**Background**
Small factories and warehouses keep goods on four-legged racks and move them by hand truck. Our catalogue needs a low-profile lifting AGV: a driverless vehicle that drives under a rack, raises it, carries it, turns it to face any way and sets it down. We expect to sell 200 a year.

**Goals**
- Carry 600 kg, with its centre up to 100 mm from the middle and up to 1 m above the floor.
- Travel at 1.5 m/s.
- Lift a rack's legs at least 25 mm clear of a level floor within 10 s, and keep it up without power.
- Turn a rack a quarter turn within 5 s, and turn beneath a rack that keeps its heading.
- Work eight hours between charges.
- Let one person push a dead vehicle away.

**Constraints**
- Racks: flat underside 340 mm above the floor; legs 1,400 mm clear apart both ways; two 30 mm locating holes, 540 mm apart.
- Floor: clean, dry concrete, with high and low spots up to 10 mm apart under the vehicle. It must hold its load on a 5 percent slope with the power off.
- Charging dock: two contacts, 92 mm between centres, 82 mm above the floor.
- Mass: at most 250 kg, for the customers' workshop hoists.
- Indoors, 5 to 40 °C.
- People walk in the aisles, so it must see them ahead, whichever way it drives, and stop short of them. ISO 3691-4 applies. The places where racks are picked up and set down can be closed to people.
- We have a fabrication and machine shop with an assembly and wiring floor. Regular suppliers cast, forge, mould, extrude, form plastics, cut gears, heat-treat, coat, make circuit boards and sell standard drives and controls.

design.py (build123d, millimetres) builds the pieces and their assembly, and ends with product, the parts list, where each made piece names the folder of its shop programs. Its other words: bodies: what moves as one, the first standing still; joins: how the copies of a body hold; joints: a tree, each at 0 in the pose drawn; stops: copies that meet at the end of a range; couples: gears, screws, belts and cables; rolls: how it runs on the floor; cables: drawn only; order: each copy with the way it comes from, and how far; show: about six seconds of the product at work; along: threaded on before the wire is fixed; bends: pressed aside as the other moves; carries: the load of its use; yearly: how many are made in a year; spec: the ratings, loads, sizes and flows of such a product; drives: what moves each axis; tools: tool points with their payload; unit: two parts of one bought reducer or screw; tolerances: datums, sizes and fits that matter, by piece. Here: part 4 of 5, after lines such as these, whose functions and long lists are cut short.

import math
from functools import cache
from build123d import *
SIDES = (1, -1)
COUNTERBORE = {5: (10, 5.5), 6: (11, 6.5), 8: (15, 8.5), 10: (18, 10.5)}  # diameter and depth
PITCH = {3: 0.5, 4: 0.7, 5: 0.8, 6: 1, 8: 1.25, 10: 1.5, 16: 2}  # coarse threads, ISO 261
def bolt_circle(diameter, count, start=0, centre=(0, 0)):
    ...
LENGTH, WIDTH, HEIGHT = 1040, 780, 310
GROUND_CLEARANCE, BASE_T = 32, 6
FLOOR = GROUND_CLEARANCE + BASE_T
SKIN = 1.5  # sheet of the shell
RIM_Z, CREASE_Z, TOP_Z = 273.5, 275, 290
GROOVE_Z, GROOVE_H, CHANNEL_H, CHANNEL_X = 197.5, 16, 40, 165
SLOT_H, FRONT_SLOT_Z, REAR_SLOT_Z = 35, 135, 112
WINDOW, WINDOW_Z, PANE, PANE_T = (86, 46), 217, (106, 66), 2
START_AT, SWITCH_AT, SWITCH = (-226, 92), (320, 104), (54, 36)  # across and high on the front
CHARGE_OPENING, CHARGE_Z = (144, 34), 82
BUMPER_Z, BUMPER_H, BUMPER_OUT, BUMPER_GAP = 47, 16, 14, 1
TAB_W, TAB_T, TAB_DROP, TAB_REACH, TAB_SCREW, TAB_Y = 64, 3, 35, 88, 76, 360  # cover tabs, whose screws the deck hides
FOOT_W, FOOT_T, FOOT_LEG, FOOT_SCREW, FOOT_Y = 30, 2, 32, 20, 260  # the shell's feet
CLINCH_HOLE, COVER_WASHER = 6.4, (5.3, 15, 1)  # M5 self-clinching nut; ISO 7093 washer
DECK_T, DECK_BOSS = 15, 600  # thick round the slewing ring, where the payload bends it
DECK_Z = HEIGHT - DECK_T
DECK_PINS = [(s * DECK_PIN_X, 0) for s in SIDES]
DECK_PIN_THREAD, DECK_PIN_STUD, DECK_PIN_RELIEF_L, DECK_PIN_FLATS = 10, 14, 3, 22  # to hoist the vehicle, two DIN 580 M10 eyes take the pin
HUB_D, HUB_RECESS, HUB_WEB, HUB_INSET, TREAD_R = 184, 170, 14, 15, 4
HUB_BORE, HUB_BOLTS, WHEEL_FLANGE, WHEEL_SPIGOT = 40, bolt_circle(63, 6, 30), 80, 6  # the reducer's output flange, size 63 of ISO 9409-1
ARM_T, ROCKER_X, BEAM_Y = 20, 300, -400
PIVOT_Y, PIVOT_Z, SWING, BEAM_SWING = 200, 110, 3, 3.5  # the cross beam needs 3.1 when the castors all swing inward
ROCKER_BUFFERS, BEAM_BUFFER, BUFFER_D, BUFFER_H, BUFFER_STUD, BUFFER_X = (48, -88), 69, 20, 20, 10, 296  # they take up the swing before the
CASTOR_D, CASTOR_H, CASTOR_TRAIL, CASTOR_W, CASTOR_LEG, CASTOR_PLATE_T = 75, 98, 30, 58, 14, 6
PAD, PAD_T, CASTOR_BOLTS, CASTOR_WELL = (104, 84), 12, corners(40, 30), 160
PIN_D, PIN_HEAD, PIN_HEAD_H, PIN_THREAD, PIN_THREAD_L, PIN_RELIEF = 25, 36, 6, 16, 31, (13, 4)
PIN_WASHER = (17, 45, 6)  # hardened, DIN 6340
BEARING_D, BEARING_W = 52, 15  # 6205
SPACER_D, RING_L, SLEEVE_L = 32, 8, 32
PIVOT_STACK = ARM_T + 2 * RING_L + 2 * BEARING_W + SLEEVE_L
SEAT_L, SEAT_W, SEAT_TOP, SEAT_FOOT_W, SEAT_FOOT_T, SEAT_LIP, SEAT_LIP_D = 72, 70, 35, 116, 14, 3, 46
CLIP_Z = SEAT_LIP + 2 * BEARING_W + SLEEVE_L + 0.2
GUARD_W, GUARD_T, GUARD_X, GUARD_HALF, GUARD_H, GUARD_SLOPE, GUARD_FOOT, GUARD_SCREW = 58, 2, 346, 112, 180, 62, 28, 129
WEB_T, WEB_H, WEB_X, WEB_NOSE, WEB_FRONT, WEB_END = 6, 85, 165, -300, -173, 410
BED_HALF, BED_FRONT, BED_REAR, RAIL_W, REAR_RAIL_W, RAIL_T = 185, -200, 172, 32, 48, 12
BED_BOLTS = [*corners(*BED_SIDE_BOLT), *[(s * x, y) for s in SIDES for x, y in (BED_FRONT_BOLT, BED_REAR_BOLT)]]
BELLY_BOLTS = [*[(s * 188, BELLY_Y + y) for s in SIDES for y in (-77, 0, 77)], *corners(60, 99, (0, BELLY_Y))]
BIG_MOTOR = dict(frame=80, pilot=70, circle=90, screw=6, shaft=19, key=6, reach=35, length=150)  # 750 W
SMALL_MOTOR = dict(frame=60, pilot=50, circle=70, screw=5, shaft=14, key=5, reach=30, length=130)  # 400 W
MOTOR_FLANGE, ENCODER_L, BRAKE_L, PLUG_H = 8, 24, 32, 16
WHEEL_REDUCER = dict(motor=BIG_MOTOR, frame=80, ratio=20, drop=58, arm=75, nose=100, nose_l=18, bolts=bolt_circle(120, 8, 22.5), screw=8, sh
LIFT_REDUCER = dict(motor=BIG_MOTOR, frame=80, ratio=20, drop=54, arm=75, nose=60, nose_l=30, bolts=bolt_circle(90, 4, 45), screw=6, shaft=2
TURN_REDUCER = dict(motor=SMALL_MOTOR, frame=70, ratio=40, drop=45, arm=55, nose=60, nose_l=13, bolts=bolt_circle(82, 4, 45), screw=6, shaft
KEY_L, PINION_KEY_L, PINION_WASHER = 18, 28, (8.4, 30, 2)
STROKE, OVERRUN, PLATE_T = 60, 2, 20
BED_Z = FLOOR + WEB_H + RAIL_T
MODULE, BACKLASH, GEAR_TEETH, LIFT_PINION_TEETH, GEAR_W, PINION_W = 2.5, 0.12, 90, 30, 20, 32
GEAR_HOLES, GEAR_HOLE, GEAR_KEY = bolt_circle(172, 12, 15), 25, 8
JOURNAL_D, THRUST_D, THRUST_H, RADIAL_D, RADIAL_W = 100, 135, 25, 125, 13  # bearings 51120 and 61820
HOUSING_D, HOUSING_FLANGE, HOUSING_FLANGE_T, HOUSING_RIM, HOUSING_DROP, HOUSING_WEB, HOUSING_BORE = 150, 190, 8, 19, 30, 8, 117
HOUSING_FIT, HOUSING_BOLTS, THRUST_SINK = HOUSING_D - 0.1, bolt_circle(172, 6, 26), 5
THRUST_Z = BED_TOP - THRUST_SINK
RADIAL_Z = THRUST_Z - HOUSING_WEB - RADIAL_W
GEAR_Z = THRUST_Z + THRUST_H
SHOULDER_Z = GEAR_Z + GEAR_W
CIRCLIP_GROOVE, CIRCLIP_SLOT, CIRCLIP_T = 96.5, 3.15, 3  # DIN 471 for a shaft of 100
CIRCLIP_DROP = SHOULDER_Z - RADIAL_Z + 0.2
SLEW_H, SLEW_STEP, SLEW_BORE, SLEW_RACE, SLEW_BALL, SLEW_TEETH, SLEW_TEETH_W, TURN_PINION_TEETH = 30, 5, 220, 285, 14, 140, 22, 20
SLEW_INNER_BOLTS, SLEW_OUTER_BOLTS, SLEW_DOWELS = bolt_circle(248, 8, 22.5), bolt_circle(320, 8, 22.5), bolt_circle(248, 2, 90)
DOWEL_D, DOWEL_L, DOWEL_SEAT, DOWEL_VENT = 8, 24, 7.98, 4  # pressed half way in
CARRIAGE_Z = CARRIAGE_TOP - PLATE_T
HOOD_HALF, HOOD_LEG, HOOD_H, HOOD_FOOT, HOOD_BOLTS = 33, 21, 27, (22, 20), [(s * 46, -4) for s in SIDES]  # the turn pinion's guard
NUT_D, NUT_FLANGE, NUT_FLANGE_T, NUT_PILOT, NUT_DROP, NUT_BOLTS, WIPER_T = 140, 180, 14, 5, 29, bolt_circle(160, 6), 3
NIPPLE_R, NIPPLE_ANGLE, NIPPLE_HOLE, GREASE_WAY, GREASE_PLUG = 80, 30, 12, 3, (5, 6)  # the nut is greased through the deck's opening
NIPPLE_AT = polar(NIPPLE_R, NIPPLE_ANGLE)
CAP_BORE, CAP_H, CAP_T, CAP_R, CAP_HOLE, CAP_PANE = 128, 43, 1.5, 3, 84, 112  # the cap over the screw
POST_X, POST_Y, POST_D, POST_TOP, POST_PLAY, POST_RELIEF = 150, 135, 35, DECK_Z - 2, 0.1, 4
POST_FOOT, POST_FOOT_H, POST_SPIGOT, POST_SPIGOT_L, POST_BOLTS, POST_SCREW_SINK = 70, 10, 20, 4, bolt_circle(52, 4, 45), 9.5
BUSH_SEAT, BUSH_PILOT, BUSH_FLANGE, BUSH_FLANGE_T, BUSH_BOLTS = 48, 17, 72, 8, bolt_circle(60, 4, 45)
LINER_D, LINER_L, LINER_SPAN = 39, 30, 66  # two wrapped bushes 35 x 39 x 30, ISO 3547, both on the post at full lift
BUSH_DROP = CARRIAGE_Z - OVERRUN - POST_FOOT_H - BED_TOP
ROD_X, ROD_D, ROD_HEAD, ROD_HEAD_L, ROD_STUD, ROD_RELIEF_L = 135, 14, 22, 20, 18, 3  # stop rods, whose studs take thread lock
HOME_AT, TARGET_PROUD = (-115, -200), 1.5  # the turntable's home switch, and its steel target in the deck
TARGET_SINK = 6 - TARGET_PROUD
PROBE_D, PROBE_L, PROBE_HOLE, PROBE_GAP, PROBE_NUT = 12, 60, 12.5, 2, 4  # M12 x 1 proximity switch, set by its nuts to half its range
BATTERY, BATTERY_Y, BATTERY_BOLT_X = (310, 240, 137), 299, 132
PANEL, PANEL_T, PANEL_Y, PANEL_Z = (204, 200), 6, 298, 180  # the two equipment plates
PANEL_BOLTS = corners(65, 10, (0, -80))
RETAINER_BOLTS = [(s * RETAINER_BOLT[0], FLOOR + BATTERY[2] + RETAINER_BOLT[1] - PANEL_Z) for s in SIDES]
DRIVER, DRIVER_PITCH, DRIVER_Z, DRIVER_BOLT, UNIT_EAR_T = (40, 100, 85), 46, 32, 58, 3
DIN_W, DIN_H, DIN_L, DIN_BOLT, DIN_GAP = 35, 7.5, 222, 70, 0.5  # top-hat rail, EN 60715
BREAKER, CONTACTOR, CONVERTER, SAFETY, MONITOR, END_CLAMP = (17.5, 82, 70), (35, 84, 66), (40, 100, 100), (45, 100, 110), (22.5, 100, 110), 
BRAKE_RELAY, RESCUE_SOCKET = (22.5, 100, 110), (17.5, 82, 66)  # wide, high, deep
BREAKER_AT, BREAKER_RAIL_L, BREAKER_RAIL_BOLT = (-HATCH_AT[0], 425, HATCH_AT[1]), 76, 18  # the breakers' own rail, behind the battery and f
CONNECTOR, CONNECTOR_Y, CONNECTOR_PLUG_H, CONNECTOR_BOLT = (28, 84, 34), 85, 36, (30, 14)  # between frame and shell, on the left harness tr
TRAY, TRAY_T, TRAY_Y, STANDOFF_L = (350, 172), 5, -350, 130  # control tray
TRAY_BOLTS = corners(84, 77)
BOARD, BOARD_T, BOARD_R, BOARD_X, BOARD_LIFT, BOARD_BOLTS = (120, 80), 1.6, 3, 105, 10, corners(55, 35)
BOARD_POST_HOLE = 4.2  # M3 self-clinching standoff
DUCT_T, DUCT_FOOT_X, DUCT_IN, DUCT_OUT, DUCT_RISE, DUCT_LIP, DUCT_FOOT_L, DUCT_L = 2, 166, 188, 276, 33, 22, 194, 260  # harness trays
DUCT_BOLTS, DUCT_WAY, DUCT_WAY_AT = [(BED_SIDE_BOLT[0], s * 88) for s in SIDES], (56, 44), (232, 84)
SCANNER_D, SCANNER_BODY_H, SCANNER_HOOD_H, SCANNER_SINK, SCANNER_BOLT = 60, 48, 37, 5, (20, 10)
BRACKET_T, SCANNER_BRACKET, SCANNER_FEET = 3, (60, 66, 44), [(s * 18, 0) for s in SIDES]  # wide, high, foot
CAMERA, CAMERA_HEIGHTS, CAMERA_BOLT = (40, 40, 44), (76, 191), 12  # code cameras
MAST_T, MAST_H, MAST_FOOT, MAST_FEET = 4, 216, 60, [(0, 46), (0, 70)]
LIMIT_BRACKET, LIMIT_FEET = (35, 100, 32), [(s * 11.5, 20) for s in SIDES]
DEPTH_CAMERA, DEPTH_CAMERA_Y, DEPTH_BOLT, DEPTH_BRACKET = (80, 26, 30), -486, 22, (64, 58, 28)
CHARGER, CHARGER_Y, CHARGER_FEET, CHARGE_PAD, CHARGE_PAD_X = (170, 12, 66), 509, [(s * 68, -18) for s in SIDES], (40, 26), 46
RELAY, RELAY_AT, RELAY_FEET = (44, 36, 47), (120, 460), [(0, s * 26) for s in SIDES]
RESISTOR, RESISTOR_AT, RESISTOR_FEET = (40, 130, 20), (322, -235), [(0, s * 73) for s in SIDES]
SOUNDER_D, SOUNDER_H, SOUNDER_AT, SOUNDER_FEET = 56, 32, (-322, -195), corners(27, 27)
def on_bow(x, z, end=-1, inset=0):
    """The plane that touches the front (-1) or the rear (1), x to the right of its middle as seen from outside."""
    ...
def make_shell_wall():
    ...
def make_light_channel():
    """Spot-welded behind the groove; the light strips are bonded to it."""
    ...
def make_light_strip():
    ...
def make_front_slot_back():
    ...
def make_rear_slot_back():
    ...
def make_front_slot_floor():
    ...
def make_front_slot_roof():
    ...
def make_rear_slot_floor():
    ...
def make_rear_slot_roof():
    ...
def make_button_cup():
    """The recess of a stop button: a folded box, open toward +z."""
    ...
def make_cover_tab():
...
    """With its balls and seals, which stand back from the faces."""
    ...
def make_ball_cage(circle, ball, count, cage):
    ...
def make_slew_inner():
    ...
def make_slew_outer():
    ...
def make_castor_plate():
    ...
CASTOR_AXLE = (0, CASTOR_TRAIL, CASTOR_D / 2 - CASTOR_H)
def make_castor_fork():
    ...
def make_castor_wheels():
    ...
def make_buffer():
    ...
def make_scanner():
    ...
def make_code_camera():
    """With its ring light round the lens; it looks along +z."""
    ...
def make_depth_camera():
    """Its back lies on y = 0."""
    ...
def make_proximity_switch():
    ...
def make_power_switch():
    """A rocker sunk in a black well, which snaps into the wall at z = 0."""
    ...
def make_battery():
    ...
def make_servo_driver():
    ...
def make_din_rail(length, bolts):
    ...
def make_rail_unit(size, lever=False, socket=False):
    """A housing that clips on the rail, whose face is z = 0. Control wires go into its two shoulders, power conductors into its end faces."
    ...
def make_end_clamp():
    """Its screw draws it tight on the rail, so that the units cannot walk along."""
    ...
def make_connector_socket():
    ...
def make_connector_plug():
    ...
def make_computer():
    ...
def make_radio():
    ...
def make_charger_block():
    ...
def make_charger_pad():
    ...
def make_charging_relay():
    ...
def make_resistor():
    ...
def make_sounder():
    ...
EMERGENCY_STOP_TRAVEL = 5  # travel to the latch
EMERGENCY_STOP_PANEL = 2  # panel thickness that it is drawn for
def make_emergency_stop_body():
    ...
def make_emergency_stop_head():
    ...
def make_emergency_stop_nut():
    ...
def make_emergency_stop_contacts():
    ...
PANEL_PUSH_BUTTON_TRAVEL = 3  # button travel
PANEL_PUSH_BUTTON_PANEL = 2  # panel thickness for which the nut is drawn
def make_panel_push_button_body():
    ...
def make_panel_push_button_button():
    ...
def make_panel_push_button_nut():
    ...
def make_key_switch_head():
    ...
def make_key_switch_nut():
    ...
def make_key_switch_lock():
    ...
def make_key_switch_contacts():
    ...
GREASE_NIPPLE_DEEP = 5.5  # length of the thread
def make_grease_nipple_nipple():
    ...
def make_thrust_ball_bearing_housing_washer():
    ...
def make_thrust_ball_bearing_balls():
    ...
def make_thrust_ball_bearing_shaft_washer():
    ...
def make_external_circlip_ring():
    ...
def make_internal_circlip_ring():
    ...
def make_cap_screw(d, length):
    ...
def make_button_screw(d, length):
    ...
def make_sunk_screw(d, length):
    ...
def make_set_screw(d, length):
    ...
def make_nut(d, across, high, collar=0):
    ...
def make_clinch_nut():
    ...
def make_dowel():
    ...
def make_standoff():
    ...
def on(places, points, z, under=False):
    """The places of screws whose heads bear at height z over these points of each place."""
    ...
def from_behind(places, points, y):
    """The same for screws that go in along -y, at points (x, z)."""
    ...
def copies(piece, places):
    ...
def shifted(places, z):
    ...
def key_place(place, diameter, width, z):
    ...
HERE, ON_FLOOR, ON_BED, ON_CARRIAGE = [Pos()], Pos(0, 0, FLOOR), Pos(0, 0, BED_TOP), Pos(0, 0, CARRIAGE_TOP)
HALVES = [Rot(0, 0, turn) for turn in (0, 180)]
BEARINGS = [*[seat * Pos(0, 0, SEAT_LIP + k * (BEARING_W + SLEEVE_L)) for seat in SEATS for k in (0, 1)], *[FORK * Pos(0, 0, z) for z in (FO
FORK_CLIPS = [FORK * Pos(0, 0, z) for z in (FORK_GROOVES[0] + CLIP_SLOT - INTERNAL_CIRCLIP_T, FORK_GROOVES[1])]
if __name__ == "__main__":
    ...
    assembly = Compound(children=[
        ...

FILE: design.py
        ON_FLOOR * make_front_seat_pad(),  # Front seat pad-1
        *copies(make_dowel(), on([ON_FLOOR], [p for _, dowels, _ in PAD_HOLES for p in dowels], 0.5)),  # Seat dowel
        Pos(0, 0, BED_Z - RAIL_T) * make_bed_frame(),  # Bed frame-1
        *copies(make_buffer(), on([ON_FLOOR], BUFFERS, PAD_T)),  # Rubber buffer
        *copies(make_rocker(), ROCKERS),  # Rocker
        BEAM * make_cross_beam(),  # Cross beam-1
        *copies(make_rocker_pad(), [castor * half for castor, half in zip(CASTORS, HALVES)]),  # Rocker pad
        *copies(make_castor_pad(), CASTOR_SEATS[2:]),  # Castor pad
        *copies(make_pivot_seat(), SEATS),  # Pivot seat
        FORK * make_fork_seat(),  # Fork seat-1
        *copies(make_bearing_outer(PIN_D, BEARING_D, BEARING_W), BEARINGS),  # Pivot bearing outer ring
        *copies(make_bearing_inner(PIN_D, BEARING_D, BEARING_W), BEARINGS),  # Pivot bearing inner ring
        *copies(make_pivot_sleeve(), shifted(PIVOTS, PIVOT_STACK - RING_L - BEARING_W - SLEEVE_L)),  # Pivot sleeve
        *copies(make_internal_circlip_ring(), [*shifted(SEATS, CLIP_Z), *FORK_CLIPS]),  # Seat circlip
        *copies(make_pivot_pin(), PIVOTS),  # Pivot pin
        *copies(make_pivot_ring(), [*shifted(PIVOTS[:2], ARM_T), *shifted(PIVOTS[2:], BEARING_W), *shifted(PIVOTS, PIVOT_STACK - RING_L)]),  # Pivot ring
        *copies(make_ring(*PIN_WASHER), shifted(PIVOTS, PIVOT_STACK)),  # Pivot washer
        *copies(make_nut(PIN_THREAD, 24, 14.4, 4.8), shifted(PIVOTS, PIVOT_STACK + PIN_WASHER[2])),  # Pivot lock nut
        *copies(make_cap_screw(8, 25), [place for sole, bolts in zip(SEAT_SOLES, SOLE_BOLTS) for place in on([sole], bolts, SEAT_FOOT_T)]),  # Seat screw with thread lock
        *copies(make_castor_plate(), CASTOR_SEATS),  # Castor plate
        *copies(make_castor_fork(), CASTORS),  # Castor fork
        *copies(make_castor_wheels(), [c * Location(CASTOR_AXLE, (0, 90, 0)) for c in CASTORS]),  # Castor wheel
        *copies(make_cap_screw(8, 16), on(CASTOR_SEATS, CASTOR_BOLTS, -CASTOR_PLATE_T, True)),  # Castor screw with thread lock
        *copies(make_reducer_case(WHEEL_REDUCER), WHEEL_DRIVES),  # Wheel reducer case
        *copies(make_reducer_input(WHEEL_REDUCER), MOTORS[:2]),  # Wheel reducer input
        *copies(make_reducer_output(WHEEL_REDUCER), WHEEL_DRIVES),  # Wheel reducer output
        *copies(make_cap_screw(8, 30), on(WHEEL_DRIVES, WHEEL_REDUCER["bolts"], ARM_T)),  # Reducer screw with thread lock
        *copies(make_servo_stator(BIG_MOTOR), MOTORS),  # Servo motor stator
        *copies(make_servo_brake(BIG_MOTOR), MOTORS),  # Servo motor brake
        *copies(make_servo_encoder(BIG_MOTOR), MOTORS),  # Servo motor encoder
        *copies(make_servo_rotor(BIG_MOTOR), MOTORS),  # Servo motor rotor
        *copies(make_key(BIG_MOTOR["key"]), [key_place(m, BIG_MOTOR["shaft"], BIG_MOTOR["key"], motor_key_z(BIG_MOTOR)) for m in MOTORS]),  # Servo motor key
        *copies(make_cap_screw(6, 20), on(MOTORS, bolt_circle(BIG_MOTOR["circle"], 4, 45), -MOTOR_FLANGE, True)),  # Motor screw with thread lock
        *copies(make_wheel_hub(), WHEELS),  # Wheel hub
        *copies(make_wheel_tread(), WHEELS),  # Wheel tread
        *copies(make_cap_screw(8, 25), on(WHEELS, HUB_BOLTS, HUB_INSET + HUB_WEB)),  # Wheel screw with thread lock
        *copies(make_wheel_guard(), GUARDS),  # Wheel guard
        *copies(make_cap_screw(5, 8), on(GUARDS, GUARD_FEET, GUARD_T)),  # Guard screw with thread lock
        Pos(0, 0, BED_Z) * make_lift_bed(),  # Lift bed-1
        *copies(make_cap_screw(8, 20), on([ON_BED], BED_BOLTS, -COUNTERBORE[8][1])),  # Bed screw with thread lock
        ON_BED * make_bearing_housing(),  # Bearing housing-1
        *copies(make_cap_screw(8, 25), on([ON_BED], HOUSING_BOLTS, HOUSING_FLANGE_T)),  # Housing screw with thread lock
        Pos(0, 0, THRUST_Z) * make_thrust_ball_bearing_housing_washer(),  # Thrust bearing housing washer-1
        Pos(0, 0, THRUST_Z) * make_thrust_ball_bearing_balls(),  # Thrust bearing balls-1
        Pos(0, 0, THRUST_Z) * make_thrust_ball_bearing_shaft_washer(),  # Thrust bearing shaft washer-1
        Pos(0, 0, RADIAL_Z) * make_bearing_outer(JOURNAL_D, RADIAL_D, RADIAL_W),  # Screw bearing outer ring-1
        Pos(0, 0, RADIAL_Z) * make_bearing_inner(JOURNAL_D, RADIAL_D, RADIAL_W),  # Screw bearing inner ring-1
        Pos(0, 0, SHOULDER_Z - CIRCLIP_DROP - CIRCLIP_T) * make_external_circlip_ring(),  # Screw circlip-1
        Pos(0, 0, SHOULDER_Z) * make_lift_screw(),  # Lift screw-1
        key_place(Pos(0, 0, SHOULDER_Z), JOURNAL_FIT, GEAR_KEY, -GEAR_W / 2) * make_key(GEAR_KEY),  # Gear key-1
        Pos(0, 0, GEAR_Z) * make_lift_gear(),  # Lift gear-1
        LIFT_DRIVE * make_reducer_case(LIFT_REDUCER),  # Lift reducer case-1
        MOTORS[2] * make_reducer_input(LIFT_REDUCER),  # Lift reducer input-1
        LIFT_OUTPUT * make_reducer_output(LIFT_REDUCER),  # Lift reducer output-1
        *copies(make_cap_screw(6, 25), on([ON_BED], LIFT_REDUCER_BOLTS, -COUNTERBORE[6][1])),  # Lift reducer screw with thread lock
        key_place(PINIONS[0], LIFT_REDUCER["shaft"], LIFT_REDUCER["key"], PINION_W / 2) * make_key(LIFT_REDUCER["key"], PINION_KEY_L),  # Lift pinion key-1
        PINIONS[0] * make_lift_pinion(),  # Lift pinion-1
        PINIONS[0] * Pos(0, 0, PINION_W) * make_ring(*PINION_WASHER),  # Lift pinion washer-1
        PINIONS[0] * Pos(0, 0, PINION_W + PINION_WASHER[2]) * make_button_screw(8, 16),  # Lift pinion screw with thread lock-1
        *copies(make_guide_post(), POST_STANDS),  # Guide post
        *copies(make_cap_screw(8, 20), on(HERE, POST_SCREWS, BED_Z + POST_SCREW_SINK, True)),  # Post screw with thread lock
        Pos(0, 0, CARRIAGE_Z) * make_lift_nut(),  # Lift nut-1
        Pos(0, 0, CARRIAGE_Z - NUT_DROP - WIPER_T) * make_wiper(),  # Wiper-1
        Pos(0, 0, CARRIAGE_Z) * make_carriage(),  # Carriage-1
        Pos(0, 0, CARRIAGE_Z) * GREASE_MOUTH.location * Pos(0, 0, -0.5) * make_set_screw(*GREASE_PLUG),  # Grease plug with thread lock-1
        ON_CARRIAGE * Pos(*NIPPLE_AT) * make_grease_nipple_nipple(),  # Grease nipple-1
        ON_CARRIAGE * Pos(0, 0, CAP_H) * FLIP * make_screw_cap(),  # Screw cap-1
        ON_CARRIAGE * Pos(0, 0, CAP_H + CAP_T) * make_cap_window(),  # Cap window-1
        *copies(make_cap_screw(8, 35), on([ON_CARRIAGE], NUT_BOLTS, CAP_T)),  # Nut screw with thread lock
        *copies(make_guide_bush(), BUSHES),  # Guide bush
        *copies(make_ring(POST_D, LINER_D + 0.04, LINER_L), [bush * Pos(0, 0, z - BUSH_DROP) for z in (LINER_SPAN - LINER_L, 0) for bush in BUSHES]),  # Bush liner
        *copies(make_cap_screw(6, 20), on(BUSHES, BUSH_BOLTS, -BUSH_FLANGE_T, True)),  # Bush screw with thread lock
        *copies(make_stop_rod(), on(HERE, RODS, CARRIAGE_Z)),  # Stop rod
        TURN_DRIVE * make_reducer_case(TURN_REDUCER),  # Turn reducer case-1
        TURN_MOTOR * make_reducer_input(TURN_REDUCER),  # Turn reducer input-1
        TURN_OUTPUT * make_reducer_output(TURN_REDUCER),  # Turn reducer output-1
        *copies(make_cap_screw(6, 25), on([ON_CARRIAGE], TURN_REDUCER_BOLTS, -COUNTERBORE[6][1])),  # Turn reducer screw with thread lock
        TURN_MOTOR * make_servo_stator(SMALL_MOTOR),  # Turn motor stator-1
        TURN_MOTOR * make_servo_brake(SMALL_MOTOR),  # Turn motor brake-1
        TURN_MOTOR * make_servo_encoder(SMALL_MOTOR),  # Turn motor encoder-1
        TURN_MOTOR * make_servo_rotor(SMALL_MOTOR),  # Turn motor rotor-1

        key_place(TURN_MOTOR, SMALL_MOTOR["shaft"], SMALL_MOTOR["key"], motor_key_z(SMALL_MOTOR)) * make_key(SMALL_MOTOR["key"]),  # Turn motor key-1
        *copies(make_cap_screw(5, 20), on([TURN_MOTOR], bolt_circle(SMALL_MOTOR["circle"], 4, 45), -MOTOR_FLANGE, True)),  # Turn motor screw with thread lock
        key_place(PINIONS[1], TURN_REDUCER["shaft"], TURN_REDUCER["key"], PINION_W / 2) * make_key(TURN_REDUCER["key"], PINION_KEY_L),  # Turn pinion key-1
        PINIONS[1] * make_turn_pinion(),  # Turn pinion-1
        PINIONS[1] * Pos(0, 0, PINION_W) * make_ring(*PINION_WASHER),  # Turn pinion washer-1
        PINIONS[1] * Pos(0, 0, PINION_W + PINION_WASHER[2]) * make_button_screw(8, 16),  # Turn pinion screw with thread lock-1
        HOOD_PLACE * make_pinion_guard(),  # Pinion guard-1
        *copies(make_cap_screw(5, 10), on([HOOD_PLACE], HOOD_BOLTS, SKIN)),  # Pinion guard screw with thread lock
        *copies(make_dowel(), on([ON_CARRIAGE], SLEW_DOWELS, -DOWEL_L / 2)),  # Dowel
        ON_CARRIAGE * make_slew_inner(),  # Slewing bearing inner ring-1
        ON_CARRIAGE * Pos(0, 0, (SLEW_H + SLEW_STEP) / 2) * make_ball_cage(SLEW_RACE, SLEW_BALL, 36, (2, 18)),  # Slewing bearing balls-1
        ON_CARRIAGE * Pos(0, 0, SLEW_H - 3) * make_ring(SLEW_RACE - 3.5, SLEW_RACE + 3.5, 2.5),  # Slewing bearing seal-1
        ON_CARRIAGE * make_slew_outer(),  # Slewing bearing outer ring-1
        *copies(make_cap_screw(8, 35), on([ON_CARRIAGE], SLEW_INNER_BOLTS, SLEW_H - COUNTERBORE[8][1])),  # Ring screw with thread lock
        Pos(0, 0, DECK_Z) * make_deck(),  # Deck-1
        *copies(make_sunk_screw(8, 30), on(HERE, SLEW_OUTER_BOLTS, HEIGHT)),  # Deck screw with thread lock
        *copies(make_deck_pin(), on(HERE, DECK_PINS, HEIGHT)),  # Deck pin
        Pos(*HOME_AT, DECK_Z + TARGET_SINK) * FLIP * make_cap_screw(6, 10),  # Home target screw with thread lock-1
        *copies(make_proximity_switch(), PROBES),  # Proximity switch
        *copies(make_nut(PROBE_D, 17, PROBE_NUT), [p * Pos(0, 0, z) for p, (out, t) in zip(PROBES, PROBE_GRIPS) for z in (-out, -out - t - PROBE_NUT)]),  # Proximity switch nut
        Pos(0, 0, GROUND_CLEARANCE - BASE_T) * make_belly_plate(),  # Belly plate-1
        *copies(make_sunk_screw(5, 12), on(HERE, BELLY_BOLTS, GROUND_CLEARANCE - BASE_T, True)),  # Belly screw with thread lock
        LIMIT_STAND * make_limit_bracket(),  # Limit bracket-1
        MAST * make_camera_mast(),  # Camera mast-1
        *copies(make_code_camera(), CAMERAS),  # Code camera
        *copies(make_cap_screw(4, 10), from_behind([MAST], [(0, z + s * CAMERA_BOLT) for z in CAMERA_HEIGHTS for s in SIDES], CAMERA[1] / 2 + MAST_T)),  # Camera screw with thread lock
        *copies(make_scanner_bracket(), SCANNER_STANDS),  # Scanner bracket
        *copies(make_scanner(), SCANNERS),  # Laser scanner
        *copies(make_cap_screw(4, 10), from_behind(SCANNERS, [(s * SCANNER_BOLT[0], SCANNER_BOLT[1]) for s in SIDES], SCANNER_D / 2 + BRACKET_T)),  # Scanner screw with nylon patch
        CHARGER_STAND * make_charger_block(),  # Charging block-1
        *copies(make_charger_pad(), [facing((s * CHARGE_PAD_X, CHARGER_Y + CHARGER[1] / 2, CHARGE_Z), X, Y) for s in SIDES]),  # Charging contact
        RELAY_STAND * make_charging_relay(),  # Charging relay-1
        *copies(make_cap_screw(5, 8), on([RELAY_STAND], RELAY_FEET, UNIT_EAR_T)),  # Relay screw with nylon patch
        RESISTOR_STAND * make_resistor(),  # Braking resistor-1
        SOUNDER_STAND * make_sounder(),  # Speaker-1
        *copies(make_cap_screw(4, 8), on([SOUNDER_STAND], SOUNDER_FEET, UNIT_EAR_T)),  # Speaker screw with nylon patch
        *copies(make_cap_screw(5, 8), [*on(SCANNER_STANDS, SCANNER_FEET, BRACKET_T), *on([CHARGER_STAND], CHARGER_FEET, UNIT_EAR_T), *on([RESISTOR_STAND], RESISTOR_FEET, UNIT_EAR_T), *on([LIMIT_STAND], LIMIT_FEET, BRACKET_T)]),  # Floor screw with thread lock
        *copies(make_cap_screw(5, 10), on([MAST], MAST_FEET, MAST_T)),  # Mast screw with thread lock
        *copies(make_harness_tray(), DUCTS),  # Harness tray
        *copies(make_cap_screw(5, 10), on(DUCTS, DUCT_BOLTS, DUCT_T)),  # Harness tray screw with thread lock
        CONNECTOR_PLACE * make_connector_socket(),  # Shell connector socket-1
        CONNECTOR_PLACE * make_connector_plug(),  # Shell connector plug-1
        *copies(make_cap_screw(4, 8), [CONNECTOR_PLACE * facing((CONNECTOR[0] / 2 + DUCT_T, y, z), Y, X) for y, z in CONNECTOR_BOLTS]),  # Connector screw with thread lock
        *copies(make_equipment_plate(), PANELS),  # Equipment plate
        *copies(make_button_screw(6, 12), on(PANELS, PANEL_BOLTS, -WEB_T, True)),  # Plate screw with thread lock
        *copies(make_servo_driver(), DRIVER_PLACES),  # Servo driver
        *copies(make_cap_screw(4, 8), on(DRIVER_PLACES, DRIVER_EARS, UNIT_EAR_T)),  # Driver screw with thread lock
        DIN * make_din_rail(DIN_L, DIN_BOLTS),  # Top-hat rail-1
        BREAKER_STAND * make_breaker_bracket(),  # Breaker bracket-1
        *copies(make_cap_screw(5, 8), on(PANELS[1:], BREAKER_BOLTS, -BRACKET_T, True)),  # Breaker bracket screw with thread lock
        BREAKER_RAIL * make_din_rail(BREAKER_RAIL_L, BREAKER_RAIL_BOLTS),  # Breaker rail-1
        *copies(make_button_screw(5, 6), [*on([DIN], DIN_BOLTS, 1), *on([BREAKER_RAIL], BREAKER_RAIL_BOLTS, 1)]),  # Rail screw with thread lock
        *copies(make_end_clamp(), [place for place, unit in zip(DIN_PLACES, DIN_ROW) if unit == END_CLAMP]),  # Rail end clamp
        DIN_PLACES[MAIN] * make_rail_unit(BREAKER, lever=True),  # Main breaker-1
        DIN_PLACES[AUX] * make_rail_unit(BREAKER, lever=True),  # Control breaker-1
        *copies(make_rail_unit(CONTACTOR), [DIN_PLACES[K1], DIN_PLACES[K2]]),  # Contactor
        DIN_PLACES[DCDC] * make_rail_unit(CONVERTER),  # Converter-1
        DIN_PLACES[SAFE] * make_rail_unit(SAFETY),  # Safety controller-1
        DIN_PLACES[SPEED] * make_rail_unit(MONITOR),  # Speed monitor-1
        DIN_PLACES[K3] * make_rail_unit(BRAKE_RELAY),  # Brake release relay-1
        DIN_PLACES[RESCUE] * make_rail_unit(RESCUE_SOCKET, socket=True),  # Rescue socket-1
        Pos(0, BATTERY_Y, FLOOR) * make_battery(),  # Battery-1
        *copies(make_battery_retainer(), [r * Rot(0, 0, -90) for r in RETAINERS]),  # Battery retainer
        *copies(make_cap_screw(5, 10), on(RETAINERS, [(RETAINER_FOOT_BOLT, 0)], BRACKET_T)),  # Battery screw with thread lock
        *copies(make_cap_screw(5, 8), on(PANELS, RETAINER_BOLTS, -BRACKET_T, True)),  # Retainer screw with thread lock
        *copies(make_standoff(), on([ON_FLOOR], STANDOFFS, 0)),  # Standoff
        ON_TRAY * Pos(0, 0, -TRAY_T) * make_control_tray(),  # Control tray-1
        *copies(make_cap_screw(6, 12), on([ON_TRAY], TRAY_BOLTS, 0)),  # Tray screw with thread lock
        *copies(make_ring(3, BOARD_POST_HOLE, BOARD_LIFT), on([ON_TRAY], BOARD_POSTS, -TRAY_T)),  # Board standoff
        BOARD_PLACE * make_io_board(),  # IO board-1
        *copies(make_cap_screw(3, 6), on([BOARD_PLACE], BOARD_BOLTS, BOARD_T)),  # Board screw with nylon patch
        COMPUTER_PLACE * make_computer(),  # Navigation computer-1
        RADIO_PLACE * make_radio(),  # Radio-1
        *copies(make_cap_screw(4, 8), on([ON_TRAY], TRAY_TAPS, UNIT_EAR_T)),  # Unit screw with nylon patch
        Pos() * make_shell_wall(),  # Shell wall-1
        *copies(make_light_channel(), shifted(HALVES, GROOVE_Z)),  # Light channel
        Pos(0, 0, FRONT_SLOT_Z - SKIN) * make_front_slot_floor(),  # Front slot floor-1
        Pos(0, 0, FRONT_SLOT_Z) * make_front_slot_back(),  # Front slot back-1
        Pos(0, 0, FRONT_SLOT_Z + SLOT_H) * make_front_slot_roof(),  # Front slot roof-1
        Pos(0, 0, REAR_SLOT_Z - SKIN) * make_rear_slot_floor(),  # Rear slot floor-1
        Pos(0, 0, REAR_SLOT_Z) * make_rear_slot_back(),  # Rear slot back-1
        Pos(0, 0, REAR_SLOT_Z + SLOT_H) * make_rear_slot_roof(),  # Rear slot roof-1
        *copies(make_button_cup(), CUPS),  # Button cup
        *copies(make_cover_tab(), TABS),  # Cover tab
        *copies(make_clinch_nut(), [*on(TABS, [(TAB_SCREW, 0)], -TAB_T, True), *on(HATCH_SCREWS, [(0, 0)], -SKIN, True)]),  # Clinch nut
        *copies(make_shell_foot(), FEET),  # Shell foot
        *copies(make_cap_screw(5, 8), on(FEET, [(FOOT_SCREW, 0)], FOOT_T)),  # Shell screw with thread lock
        DEPTH_STAND * make_depth_camera_bracket(),  # Depth camera bracket-1
        DEPTH_STAND * Pos(0, 0, DEPTH_LIFT) * make_depth_camera(),  # Depth camera-1
        *copies(make_cap_screw(4, 10), from_behind([DEPTH_STAND], [(s * DEPTH_BOLT, DEPTH_LIFT) for s in SIDES], BRACKET_T)),  # Depth camera screw with thread lock
        on_bow(0, WINDOW_Z, -1, SKIN).location * make_window(),  # Window-1
        *copies(make_light_strip(), [Location((0, 0, GROOVE_Z), (0, flip, 0)) * half for flip in (0, 180) for half in HALVES]),  # LED light strip
        *copies(make_end_bumper(), shifted(HALVES, BUMPER_Z)),  # End bumper
        *copies(make_side_bumper(), shifted(HALVES, BUMPER_Z)),  # Side bumper
        *copies(make_emergency_stop_body(), CUPS),  # Emergency stop body
        *copies(make_emergency_stop_head(), CUPS),  # Emergency stop head
        *copies(make_emergency_stop_nut(), shifted(CUPS, EMERGENCY_STOP_PANEL - SKIN)),  # Emergency stop nut
        *copies(make_emergency_stop_contacts(), CUPS),  # Emergency stop contacts
        START * make_panel_push_button_body(),  # Start button body-1
        START * make_panel_push_button_button(),  # Start button lens-1
        START * Pos(0, 0, PANEL_PUSH_BUTTON_PANEL - SKIN - 0.05) * make_panel_push_button_nut(),  # Start button nut-1
        on_bow(*SWITCH_AT).location * make_power_switch(),  # Power switch-1
        RELEASE * make_key_switch_head(),  # Brake release head-1
        RELEASE * make_key_switch_lock(),  # Brake release lock-1
        RELEASE * Pos(0, 0, -SKIN - 0.05) * make_key_switch_nut(),  # Brake release nut-1
        RELEASE * make_key_switch_contacts(),  # Brake release contacts-1
        HATCH_PLACE * make_hatch_lid(),  # Hatch lid-1
        *copies(make_button_screw(5, 8), shifted(HATCH_SCREWS, SKIN)),  # Hatch screw with nylon patch
        Pos() * make_top_cover(),  # Top cover-1
        *copies(make_ring(*COVER_WASHER), on(HERE, COVER_BOLTS, TOP_Z)),  # Cover washer
        *copies(make_button_screw(5, 10), on(HERE, COVER_BOLTS, TOP_Z + COVER_WASHER[2])),  # Cover screw with nylon patch
    ])


# ======== Product

RED, BLACK, ZINC, BRIGHT = "#d2141e paint", "black paint", "zinc steel", "bright steel"
PLATE, SHEET, ALU, ALU_SHEET = "structural steel S355", "steel DC01", "aluminium 6061-T6", "aluminium 5052-H32"
LOCKED, PATCHED = " with thread lock", " with nylon patch"  # liquid thread lock would crack plastic housings


def made(material, finish, *names, **more):
    return {name: {"folder": name.lower().replace(" ", "_"), "material": material, "finish": finish, **more} for name in names}


def bought(what, material, finish, grams, *threads, **more):
    return {"bought": what, "material": material, "finish": finish, "grams": grams, **({"threads": list(threads)} if threads else {}), **more}


def standard(**sizes):
    return {name: {"bought": size.replace("_", " ")} for size, names in sizes.items() for name in names}


def thread(d, start, end, male=False, pitch=None):
    return {"male": male, "d": d, "pitch": pitch or PITCH[d], "from": list(start), "to": list(end)}


def tapped(d, points, z, depth):
    return [thread(d, (x, y, z), (x, y, z - depth)) for x, y in points]


def tapped_behind(points, y):
    return [thread(4, (x, y, z), (x, y - 8, z)) for x, z in points]


def servo(name, what, grams):
    return {f"{name} {part}": bought(what, material, finish, g) for (part, material, finish), g in zip(
        (("stator", "aluminium", "black anodised aluminium"), ("brake", "steel", "dark grey paint"), ("encoder", "PA6", "black plastic"), ("rotor", "steel", BRIGHT)), grams)}


def gearbox(name, reducer, torque, grams):
    motor, what = reducer["motor"], f"right-angle planetary reducer, frame {reducer['frame']}, {reducer['ratio']}:1, {torque} N m, sealed, with output bearings and keyed input"
    flange = [thread(motor["screw"], (reducer["arm"], y, z - reducer["drop"]), (reducer["arm"] - 14, y, z - reducer["drop"])) for y, z in bolt_circle(motor["circle"], 4, 45)]
    output = tapped(reducer["tip"][0], [(0, 0)], reducer["shoulder"] + PINION_W, reducer["tip"][1]) if "key" in reducer else tapped(8, HUB_BOLTS, WHEEL_SEAT, 16)
    return {f"{name} case": bought(what, "aluminium", "anodised aluminium", grams[0], *flange, *tapped(reducer["screw"], reducer["bolts"], 0, 14 if "key" in reducer else 12)),
            f"{name} input": bought(what, "steel", BRIGHT, grams[1]), f"{name} output": bought(what, "steel", BRIGHT, grams[2], *output)}


def n(name, count=1, lot=0):
    """The names of one lot of so many copies."""
    return [f"{name}-{lot * count + k + 1}" for k in range(count)]


def parts(name, which, lot=0):
    return [f"{name} {part}-{lot + 1}" for part in which.split(",")]


def put(names, way=Z, travel=320, **more):
    return {"put": [names] if isinstance(names, str) else names, "from": list(way), "travel": travel, **more}


def group(name, *steps):
    return {"group": name, "steps": [{"put": steps[0]}, *steps[1:]]}


def inward(place):
    return -Plane(place).z_dir


def pivot_steps(k):
    axis = -inward(PIVOTS[k])
    bearing = lambda lot: put(parts("Pivot bearing", "outer ring,inner ring", 2 * k + lot), axis, 90)
    return [group(f"seat {k + 1}", n("Pivot seat", 1, k), bearing(0), put(n("Pivot sleeve", 1, k), axis, 90), bearing(1), put(n("Seat circlip", 1, k), axis, 20)),
            put(n("Pivot pin", 1, k), -axis, 140), put(n("Pivot ring", 1, k), axis, 120), put(f"@seat {k + 1}", axis, 120),
            put(n("Pivot ring", 1, k + 3), axis, 50), put(n("Pivot washer", 1, k), axis, 40), put(n("Pivot lock nut", 1, k), axis, 40)]


def fork_steps():
    """The cross beam is dropped into its seat, and the pin goes through both with the front bearing on it."""
    bearing = lambda lot, travel: put(parts("Pivot bearing", "outer ring,inner ring", lot), Y, travel)
    return [group("front pin", n("Pivot pin", 1, 2), bearing(4, 140), put(n("Pivot ring", 1, 2), Y, 120)),
            put("Fork seat-1", -Z, 90), put("@front pin", -Y, 140), put(n("Seat circlip", 1, 2), -Y, 20), put(n("Pivot sleeve", 1, 2), Y, 90), bearing(5, 60), put(n("Seat circlip", 1, 3), Y, 50),
            put(n("Pivot ring", 1, 5), Y, 50), put(n("Pivot washer", 1, 2), Y, 40), put(n("Pivot lock nut", 1, 2), Y, 40)]


def castor_steps(k):
    swivelled = {f"Castor wheel-{k + 1}": [0, -2 * CASTOR_TRAIL, 0]}
    return [put(parts("Castor", "plate,fork,wheel", k), -Z, 120), put(n("Castor screw" + LOCKED, 2, 2 * k + 1), -Z, 100), put(n("Castor screw" + LOCKED, 2, 2 * k), -Z, 100, aside=swivelled)]


def motor_steps(name, lot, place, screws):
    motor = f"{name} {lot + 1}"
    return [group(motor, parts(name, "stator,brake,encoder,rotor", lot), put(parts(name, "key", lot), Plane(place).x_dir, 40)),
            put("@" + motor, inward(place), 60), put(screws, inward(place), 160)]


def rocker_steps(k):
    out = SIDES[k] * X
    seat, *pivot = pivot_steps(k)
    tread = {"put": n("Wheel tread", 1, k), "in_place": "poured"}
    return [seat, group(f"wheel {k + 1}", n("Wheel hub", 1, k), tread),
            group(f"rocker {k + 1}", n("Rocker", 1, k), put(PADS[k], -Z, 60), *pivot, *castor_steps(k),
                  put(parts("Wheel reducer", "case,input,output", k), -out, 120), put(n("Reducer screw" + LOCKED, 8, k), out, 50),
                  *motor_steps("Servo motor", k, MOTORS[k], n("Motor screw" + LOCKED, 4, k))),
            put(f"@rocker {k + 1}"), put(n("Seat screw" + LOCKED, 4, k)),
            {"put": [f"@wheel {k + 1}"], "path": [list(out * (WHEEL_SPIGOT + 1)), [0, 0, FLOOR + BASE_T + 0.5], list(out * 80)]},  # the wheel is changed this way, over the kerb
            put(n("Wheel screw" + LOCKED, 6, k), out, 60)]


def probe_steps(k):
    way = -inward(PROBES[k])
    return [group(f"switch {k + 1}", n("Proximity switch", 1, k), put(n("Proximity switch nut", 1, 2 * k + 1), -way, 60)),
            put(f"@switch {k + 1}", -way, 70), put(n("Proximity switch nut", 1, 2 * k), way, 40)]


def stop_steps(k):
    way = -inward(CUPS[k])
    return [put(parts("Emergency stop", "body,head", k), way, 70), put(n("Emergency stop nut", 1, k), -way, 50), put(n("Emergency stop contacts", 1, k), -way, 50)]


def hinge(name, on, place, axis, **more):
    return {"name": name, "type": "hinge", "on": on, "moves": name, "at": list(place.position), "axis": list(axis), **more}


def pivot_parts(k):
    return [*n("Pivot pin", 1, k), *n("Pivot sleeve", 1, k), *n("Pivot ring", 1, k), *n("Pivot ring", 1, k + 3), *n("Pivot washer", 1, k), *n("Pivot lock nut", 1, k), *n("Pivot bearing inner ring", 2, k)]


def castor_parts(k):
    return [PADS[k], *n("Castor plate", 1, k), *n("Castor screw" + LOCKED, 4, k)]


def joined(kind, one, *others):
    return [[other, one, kind] for other in others]


HANDS, ARMS = ("right", "left"), ("right rocker", "left rocker", "cross beam")
PADS = [*n("Rocker pad", 2), *n("Castor pad", 2)]
CASTOR_NAMES = [f"{end} {hand} castor" for end in ("rear", "front") for hand in HANDS]
CASTOR = "twin-wheel swivel castor for AGVs, 2 x 75 x 22 polyurethane, plate 100 x 80, 300 kg"
THRUST, RADIAL = "thrust ball bearing 51120, 100 x 135 x 25", "sealed ball bearing 61820-2RS, 100 x 125 x 13"
SLEWING = "four-point slewing bearing with outer teeth, 220 x 355 x 35, module 2.5, 140 teeth, sealed, static 180 kN"
STOP, START_BUTTON = "emergency stop button 22 mm, 40 mm head, twist release, 2 NC", "panel push button 22 mm, momentary, flush, 5 A, lit 24 V"
PROBE, DOCK = "inductive proximity switch M12 x 1, PNP, 4 mm, 24 V", "dock charging contact block, 2 poles, 60 V 40 A"
KEY_SWITCH, SHELL_PLUG = "key switch for a 22 mm hole, 90 degrees, 1 NO + 1 NC, key withdrawn while the vehicle runs", "keyed rectangular connector, 40 poles, 10 A, socket and plug with locking levers"
EDGE = "contact safety edge 16 x 14, EPDM, self-adhesive, 8.2 kOhm, {} long"
PAYLOAD = 600
ROLL_SPEED = 860  # degrees a second: 1.5 m/s
LIFT_RATIO, TURN_RATIO = GEAR_TEETH / LIFT_PINION_TEETH, SLEW_TEETH / TURN_PINION_TEETH
BUTTONS = [*[(f"{end} stop button", head, cup, EMERGENCY_STOP_TRAVEL) for end, head, cup in zip(("front", "rear"), n("Emergency stop head", 2), CUPS)],
           ("start button", "Start button lens-1", START, PANEL_PUSH_BUTTON_TRAVEL)]
WELDED_FRAME = [*n("Long web", 2), "Cross web-1", "Front web-1", *n("Front keel", 2), "Nose web-1"]
KERBS = ["Front kerb-1", *n("Rear kerb", 2), *n("Side kerb", 2)]
SEAT_PADS = [f"{place} seat pad-1" for place in ("Right", "Left", "Front")]
ARM_COPIES, SWINGS = [*n("Rocker", 2), "Cross beam-1"], (SWING, SWING, BEAM_SWING)
RAIL_UNITS, BREAKERS = [*n("Contactor", 2), "Converter-1", "Safety controller-1", "Speed monitor-1", "Brake release relay-1"], ["Main breaker-1", "Control breaker-1", "Rescue socket-1"]

product = {
    "name": "Low-profile lifting AGV, a laser-guided under-ride mobile robot",
    "yearly": 200,
    "pieces": {
        **made(PLATE, BLACK, "Base plate", "Long web", "Cross web", "Front web", "Front keel", "Nose web", "Right seat pad", "Left seat pad", "Front seat pad", "Bed frame", "Front kerb", "Rear kerb", "Side kerb", "Rocker", "Cross beam", "Rocker pad", "Castor pad"),
        **made(SHEET, RED, "Shell wall", "Light channel", "Front slot floor", "Front slot back", "Front slot roof", "Rear slot floor", "Rear slot back", "Rear slot roof", "Button cup", "Cover tab", "Shell foot", "Depth camera bracket", "Hatch lid"),
        **made(SHEET, ZINC, "Wheel guard", "Scanner bracket", "Camera mast", "Limit bracket", "Battery retainer", "Breaker bracket"),
        **made(SHEET, BLACK, "Pinion guard"),
        **made(ALU, "anodised aluminium", "Pivot seat", "Fork seat", "Lift bed", "Belly plate", "Equipment plate"),
        **made(ALU, "aluminium", "Wheel hub"),
        **made(ALU, "anodised aluminium", "Carriage", threads=tapped(10, RODS, PLATE_T, PLATE_T)),
        **made(ALU_SHEET, "aluminium", "Control tray", "Harness tray"),
        **made(ALU, "#26282a paint", "Deck", threads=tapped(DECK_PIN_THREAD, DECK_PINS, DECK_T, DECK_T)),
        **made("alloy steel 42CrMo4", "blackened steel", "Pivot pin", "Lift screw"),
        **made("steel C45", "blackened steel", "Bearing housing", "Pivot ring", "Pivot sleeve", "Guide bush"),
        **made("steel C45", "blackened steel", "Stop rod", threads=[thread(10, (0, 0, ROD_RELIEF_L), (0, 0, ROD_STUD), True)]),
        **made("case-hardening steel 16MnCr5", BRIGHT, "Lift gear", "Lift pinion", "Turn pinion"),
        **made("steel C45", "chrome", "Guide post"),
        **made("phosphor bronze", "bronze", "Lift nut"),
        **made(ALU_SHEET, "black anodised aluminium", "Screw cap"),
        **made("acrylic", "clear", "Cap window"),
        **made("alloy steel 42CrMo4", "blackened steel", "Deck pin", threads=[thread(DECK_PIN_THREAD, (0, 0, -DECK_PIN_RELIEF_L), (0, 0, -DECK_PIN_STUD), True)]),
        **made("TPU", "#e07818 plastic", "Wheel tread"),
        **made("ABS", RED, "Top cover"),
        **made("acrylic", "#343c40 plastic", "Window"),
        **made("felt", "grey felt", "Wiper"),
        **made("FR4", "green", "IO board"),
        **servo("Servo motor", "servo motor 48 V 750 W, 2.39 N m, 3000 rpm, frame 80, with 17-bit multi-turn encoder, safe sin/cos track and 24 V 1.8 N m holding brake", (1750, 650, 150, 650)),
        **servo("Turn motor", "servo motor 48 V 400 W, 1.27 N m, 3000 rpm, frame 60, with 17-bit multi-turn encoder and 24 V 1.5 N m holding brake", (900, 380, 100, 320)),
        **gearbox("Wheel reducer", WHEEL_REDUCER, 120, (2900, 300, 1600)),
        **gearbox("Lift reducer", LIFT_REDUCER, 120, (2500, 300, 700)),
        **gearbox("Turn reducer", TURN_REDUCER, 80, (1600, 150, 500)),
        "Castor plate": bought(CASTOR, "steel", ZINC, 460),
        "Castor fork": bought(CASTOR, "steel", ZINC, 570),
        "Castor wheel": bought(CASTOR, "polyurethane", "#2e2a28 plastic", 620),
        "Pivot bearing outer ring": {"bought": "BEARING 6205"},
        "Pivot bearing inner ring": {"bought": "BEARING 6205"},
        "Thrust bearing housing washer": bought(THRUST, "bearing steel 100Cr6", "ground steel", 359),
        "Thrust bearing balls": bought(THRUST, "bearing steel 100Cr6", BRIGHT, 243),
        "Thrust bearing shaft washer": bought(THRUST, "bearing steel 100Cr6", "ground steel", 369),
        "Screw bearing outer ring": bought(RADIAL, "bearing steel 100Cr6", "ground steel", 180),
        "Screw bearing inner ring": bought(RADIAL, "bearing steel 100Cr6", "ground steel", 127),
        "Slewing bearing inner ring": bought(SLEWING, "alloy steel 42CrMo4", BRIGHT, 5150),
        "Slewing bearing outer ring": bought(SLEWING, "alloy steel 42CrMo4", BRIGHT, 6450, *tapped(8, SLEW_OUTER_BOLTS, SLEW_H + SLEW_STEP, 20)),
        "Slewing bearing balls": bought(SLEWING, "bearing steel 100Cr6", BRIGHT, 450),
        "Slewing bearing seal": bought(SLEWING, "rubber NBR", "black rubber", 18),
        "Seat circlip": bought("bore circlip DIN 472 52 x 2, groove 55 x 2.15", "spring steel", "blackened steel", 9),
        "Screw circlip": bought("shaft circlip DIN 471 100 x 3, groove 96.5 x 3.15", "spring steel", "blackened steel", 51),
        **{name: bought(f"parallel key DIN6885 A {w} x {min(w, 7)} x {length}", "steel C45", BRIGHT, round(w * w * length / 140)) for name, w, length in (
            ("Gear key", GEAR_KEY, KEY_L), ("Lift pinion key", 6, PINION_KEY_L), ("Turn pinion key", 6, PINION_KEY_L), ("Servo motor key", 6, KEY_L), ("Turn motor key", 5, KEY_L))},
        **{name: bought("penny washer M8, 30 x 2", "steel", ZINC, 10) for name in ("Lift pinion washer", "Turn pinion washer")},
        "Pivot washer": bought("hardened washer DIN 6340 M16, 17 x 45 x 6", "steel C45", "blackened steel", 64),
        "Bush liner": bought("wrapped composite bush 35 x 39 x 30, steel backed, PTFE lined, dry running", "steel", "grey steel", 52),
        "Grease nipple": bought("grease nipple M6, DIN 71412 A, straight", "steel", ZINC, 3, thread(6, (0, 0, -GREASE_NIPPLE_DEEP), (0, 0, 0), True)),
        "Cover washer": bought("large washer ISO7093 M5, 15 x 1", "steel", "blackened steel", 1),
        "Rubber buffer": bought("rubber stop buffer 20 x 20, 55 Shore A, one M6 x 10 stud", "rubber NR", "black rubber", 15, thread(6, (0, 0, 0), (0, 0, -BUFFER_STUD), True)),
        "Standoff": bought("male-female hexagon standoff M6 x 130, 13 across flats", "aluminium", "aluminium", 50, thread(6, (0, 0, 0), (0, 0, -BASE_T), True), *tapped(6, [(0, 0)], STANDOFF_L, 14)),

        "Battery": bought("LiFePO4 battery pack 48 V 40 Ah, 40 A, with BMS protection, thermistors and CAN", "steel", "#2a3c6e paint", 15000,
                          *tapped(5, [(s * BATTERY_BOLT_X, PANEL_Y - BATTERY_Y) for s in SIDES], BATTERY[2], 10)),
        "Servo driver": bought("servo driver 48 V, 20 A, 60 A peak, CANopen, with 24 V logic and brake supply, brake chopper, quick stop, safe torque off and safe brake control", "aluminium", "black anodised aluminium", 450),
        "Braking resistor": bought("aluminium-clad braking resistor 5 ohm 100 W", "aluminium", "#c8a040 paint", 230),
        "Top-hat rail": bought(f"top-hat rail 35 x 7.5 EN 60715, {DIN_L} long", "steel", ZINC, 65),
        "Breaker rail": bought(f"top-hat rail 35 x 7.5 EN 60715, {BREAKER_RAIL_L} long", "steel", ZINC, 19),
        "Rail end clamp": bought("screw-type end clamp for a 35 mm rail, 6 wide", "PA6", "grey plastic", 10),
        "Shell connector socket": bought(SHELL_PLUG, "aluminium", "grey paint", 150, *[thread(4, (CONNECTOR[0] / 2, y, z), (CONNECTOR[0] / 2 - 8, y, z)) for y, z in CONNECTOR_BOLTS]),
        "Shell connector plug": bought(SHELL_PLUG, "aluminium", "grey paint", 150),
        "Main breaker": bought("one-pole DC circuit breaker and isolator 50 A 125 V (main fuse), clips on a 35 mm rail", "PA6", "white plastic", 125),
        "Control breaker": bought("one-pole DC circuit breaker 10 A 125 V (control fuse), clips on a 35 mm rail", "PA6", "white plastic", 125),
        "Charging relay": bought("sealed DC relay 50 A 72 V, coil 48 V, two M5 ears", "PA6", "black plastic", 150),
        "Contactor": bought("DC contactor 63 A 60 V, coil 24 V with diode, mirror contact and precharge, clips on a 35 mm rail", "PA6", "grey plastic", 260),
        "Converter": bought("DC-DC converter 48 V to 24 V 10 A 240 W, clips on a 35 mm rail", "aluminium", "aluminium", 640),
        "Safety controller": bought("two-channel safety controller 24 V with scanner gateway and delayed safe outputs, clips on a 35 mm rail", "PA6", "yellow plastic", 330),
        "Speed monitor": bought("safe speed and direction module 24 V for two sin/cos encoders, on the safety controller's bus, clips on a 35 mm rail", "PA6", "yellow plastic", 150),
        "Brake release relay": bought("force-guided relay 24 V 6 A, 4 changeover contacts, with two diode-decoupled supply inputs, clips on a 35 mm rail", "PA6", "yellow plastic", 160),
        "Rescue socket": bought("keyed two-pole socket 24 V for a hand-carried battery, with a 3 A fuse, clips on a 35 mm rail", "PA6", "grey plastic", 60),
        "Navigation computer": bought("fanless navigation computer 24 V 25 W with PoE Ethernet switch (IEEE 802.3af on three ports), CAN and inertial unit", "aluminium", "dark grey paint", 950),
        "Radio": bought("dual-band Wi-Fi client 5 W, powered over Ethernet, with two antennas", "ABS", "light grey plastic", 200),
        "Laser scanner": bought("safety laser scanner (2D lidar) 60 x 60 x 85, 270 degrees, 24 V 4 W", "PC", "black plastic", 250,
                                *tapped_behind([(s * SCANNER_BOLT[0], SCANNER_BOLT[1]) for s in SIDES], SCANNER_D / 2)),
        "Code camera": bought("code-reading camera with ring light, 3 W, powered over Ethernet", "aluminium", "blue paint", 130, *tapped_behind([(0, s * CAMERA_BOLT) for s in SIDES], CAMERA[1] / 2)),
        "Depth camera": bought("depth camera, USB, 2 W", "aluminium", "dark grey paint", 80, *tapped_behind([(s * DEPTH_BOLT, 0) for s in SIDES], 0)),
        "Proximity switch": bought(PROBE, "brass", "nickel", 30, thread(PROBE_D, (0, 0, 0), (0, 0, 3 - PROBE_L), True, 1)),
        "Proximity switch nut": bought("lock nut M12 x 1", "brass", "nickel", 4, thread(PROBE_D, (0, 0, 0), (0, 0, PROBE_NUT), False, 1)),
        "Speaker": bought("warning sounder with speaker, 24 V 3 W", "ABS", "black plastic", 90),
        "Charging block": bought(DOCK, "PA6", "black plastic", 170),
        "Charging contact": bought(DOCK, "copper", "copper", 19),
        "LED light strip": bought("blue LED strip 24 V 4 W in a silicone sleeve, 15 x 2.5, self-adhesive", "silicone", "#8fb0ff plastic", 22),
        "End bumper": bought(EDGE.format(800), "rubber EPDM", "black rubber", 160),
        "Side bumper": bought(EDGE.format(950), "rubber EPDM", "black rubber", 190),
        "Emergency stop body": bought(STOP, "PA6", "dark red plastic", 14, thread(22, (0, 0, -13), (0, 0, -0.5), True, 1.5)),
        "Emergency stop head": bought(STOP, "PA6", "#c42a20 plastic", 14),
        "Emergency stop nut": bought(STOP, "PA6", "grey plastic", 4, thread(22, (0, 0, -8), (0, 0, -2), False, 1.5)),
        "Emergency stop contacts": bought(STOP, "PA6", "grey plastic", 28),
        "Start button body": bought(START_BUTTON, "stainless steel", "blackened steel", 29, thread(22, (0, 0, 0), (0, 0, -16), True, 1)),
        "Start button lens": bought(START_BUTTON, "PC", "#3fe070 plastic", 5),
        "Start button nut": bought(START_BUTTON, "brass", "nickel", 5, thread(22, (0, 0, -2), (0, 0, -5), False, 1)),
        "Power switch": bought("recessed snap-in rocker switch 54 x 36, 60 V 2 A", "PA6", "black plastic", 30),
        "Brake release head": bought(KEY_SWITCH, "PA6", "black plastic", 12, thread(22, (0, 0, -SKIN), (0, 0, -16), True, 1.5)),
        "Brake release lock": bought(KEY_SWITCH, "zinc alloy", "chrome", 16),
        "Brake release nut": bought(KEY_SWITCH, "PA6", "grey plastic", 3, thread(22, (0, 0, 0), (0, 0, -5), False, 1.5)),
        "Brake release contacts": bought(KEY_SWITCH, "PA6", "grey plastic", 28),
        **standard(
            ISO4762_M3x6=["Board screw" + PATCHED], ISO4762_M4x8=["Speaker screw" + PATCHED, "Driver screw" + LOCKED, "Unit screw" + PATCHED, "Connector screw" + LOCKED], ISO4762_M4x10=["Camera screw" + LOCKED, "Scanner screw" + PATCHED, "Depth camera screw" + LOCKED],
            ISO4762_M5x8=["Relay screw" + PATCHED, "Guard screw" + LOCKED, "Floor screw" + LOCKED, "Retainer screw" + LOCKED, "Shell screw" + LOCKED, "Breaker bracket screw" + LOCKED], ISO4762_M5x10=["Mast screw" + LOCKED, "Harness tray screw" + LOCKED, "Battery screw" + LOCKED, "Pinion guard screw" + LOCKED],
            ISO4762_M5x20=["Turn motor screw" + LOCKED], ISO4026_M5x6=["Grease plug" + LOCKED],
            ISO4762_M6x10=["Home target screw" + LOCKED], ISO7380_M6x12=["Plate screw" + LOCKED], ISO4762_M6x12=["Tray screw" + LOCKED], ISO4762_M6x20=["Motor screw" + LOCKED, "Bush screw" + LOCKED],
            ISO4762_M6x25=["Lift reducer screw" + LOCKED, "Turn reducer screw" + LOCKED],
            ISO4762_M8x16=["Castor screw" + LOCKED], ISO4762_M8x20=["Bed screw" + LOCKED, "Post screw" + LOCKED], ISO4762_M8x25=["Seat screw" + LOCKED, "Wheel screw" + LOCKED, "Housing screw" + LOCKED],
            ISO4762_M8x30=["Reducer screw" + LOCKED], ISO4762_M8x35=["Ring screw" + LOCKED, "Nut screw" + LOCKED],
            ISO7380_M5x6=["Rail screw" + LOCKED], ISO7380_M5x10=["Cover screw" + PATCHED], ISO7380_M5x8=["Hatch screw" + PATCHED], ISO7380_M8x16=["Lift pinion screw" + LOCKED, "Turn pinion screw" + LOCKED],
            ISO10642_M5x12=["Belly screw" + LOCKED], ISO10642_M8x30=["Deck screw" + LOCKED],
            ISO10511_M16=["Pivot lock nut"], ISO2338_8x24=["Dowel", "Seat dowel"], CLINCH_M5=["Clinch nut"], STANDOFF_M3x10=["Board standoff"]),
    },
    "bodies": {
        "frame": ["Base plate-1"],
        **{ARMS[k]: [*n("Rocker", 1, k), *pivot_parts(k), *castor_parts(k), *n("Wheel reducer case", 1, k), *n("Reducer screw" + LOCKED, 8, k),
                     *parts("Servo motor", "stator,brake,encoder", k), *n("Motor screw" + LOCKED, 4, k)] for k in (0, 1)},
        "cross beam": ["Cross beam-1", *pivot_parts(2), *castor_parts(2), *castor_parts(3)],
        **{f"{hand} wheel": [*parts("Wheel", "hub,tread,reducer output", k), *n("Wheel screw" + LOCKED, 6, k)] for k, hand in enumerate(HANDS)},
        **{f"{hand} rotor": [*parts("Servo motor", "rotor,key", k), *n("Wheel reducer input", 1, k)] for k, hand in enumerate(HANDS)},
        **{f"{name} swivel": n("Castor fork", 1, k) for k, name in enumerate(CASTOR_NAMES)},
        **{f"{name} wheel": n("Castor wheel", 1, k) for k, name in enumerate(CASTOR_NAMES)},
        "thrust balls": ["Thrust bearing balls-1"],
        **{name: [head] for name, head, _, _ in BUTTONS},
        "brake release": ["Brake release lock-1"],
        "lift rotor": [*parts("Servo motor", "rotor,key", 2), "Lift reducer input-1"],
        "lift pinion": parts("Lift", "pinion,pinion key,reducer output,pinion washer,pinion screw" + LOCKED),
        "lift screw": ["Lift screw-1", "Lift gear-1", "Gear key-1", "Thrust bearing shaft washer-1", "Screw bearing inner ring-1", "Screw circlip-1"],
        "carriage": ["Carriage-1", "Lift nut-1", "Wiper-1", *n("Nut screw" + LOCKED, 6), *n("Guide bush", 4), *n("Bush liner", 8), *n("Bush screw" + LOCKED, 16), *n("Stop rod", 2),
                     "Screw cap-1", "Cap window-1", "Grease nipple-1", *n("Grease plug" + LOCKED), "Turn reducer case-1",
                     *n("Turn reducer screw" + LOCKED, 4), *parts("Turn motor", "stator,brake,encoder"), *n("Turn motor screw" + LOCKED, 4), *n("Dowel", 2),
                     *parts("Slewing bearing", "inner ring,balls,seal"), *n("Ring screw" + LOCKED, 8), "Proximity switch-3", *n("Proximity switch nut", 2, 2),
                     "Pinion guard-1", *n("Pinion guard screw" + LOCKED, 2)],
        "turn rotor": [*parts("Turn motor", "rotor,key"), "Turn reducer input-1"],
        "turn pinion": parts("Turn", "pinion,pinion key,reducer output,pinion washer,pinion screw" + LOCKED),
        "turntable": ["Deck-1", "Slewing bearing outer ring-1", *n("Deck screw" + LOCKED, 8), *n("Deck pin", 2), "Home target screw with thread lock-1"],
    },
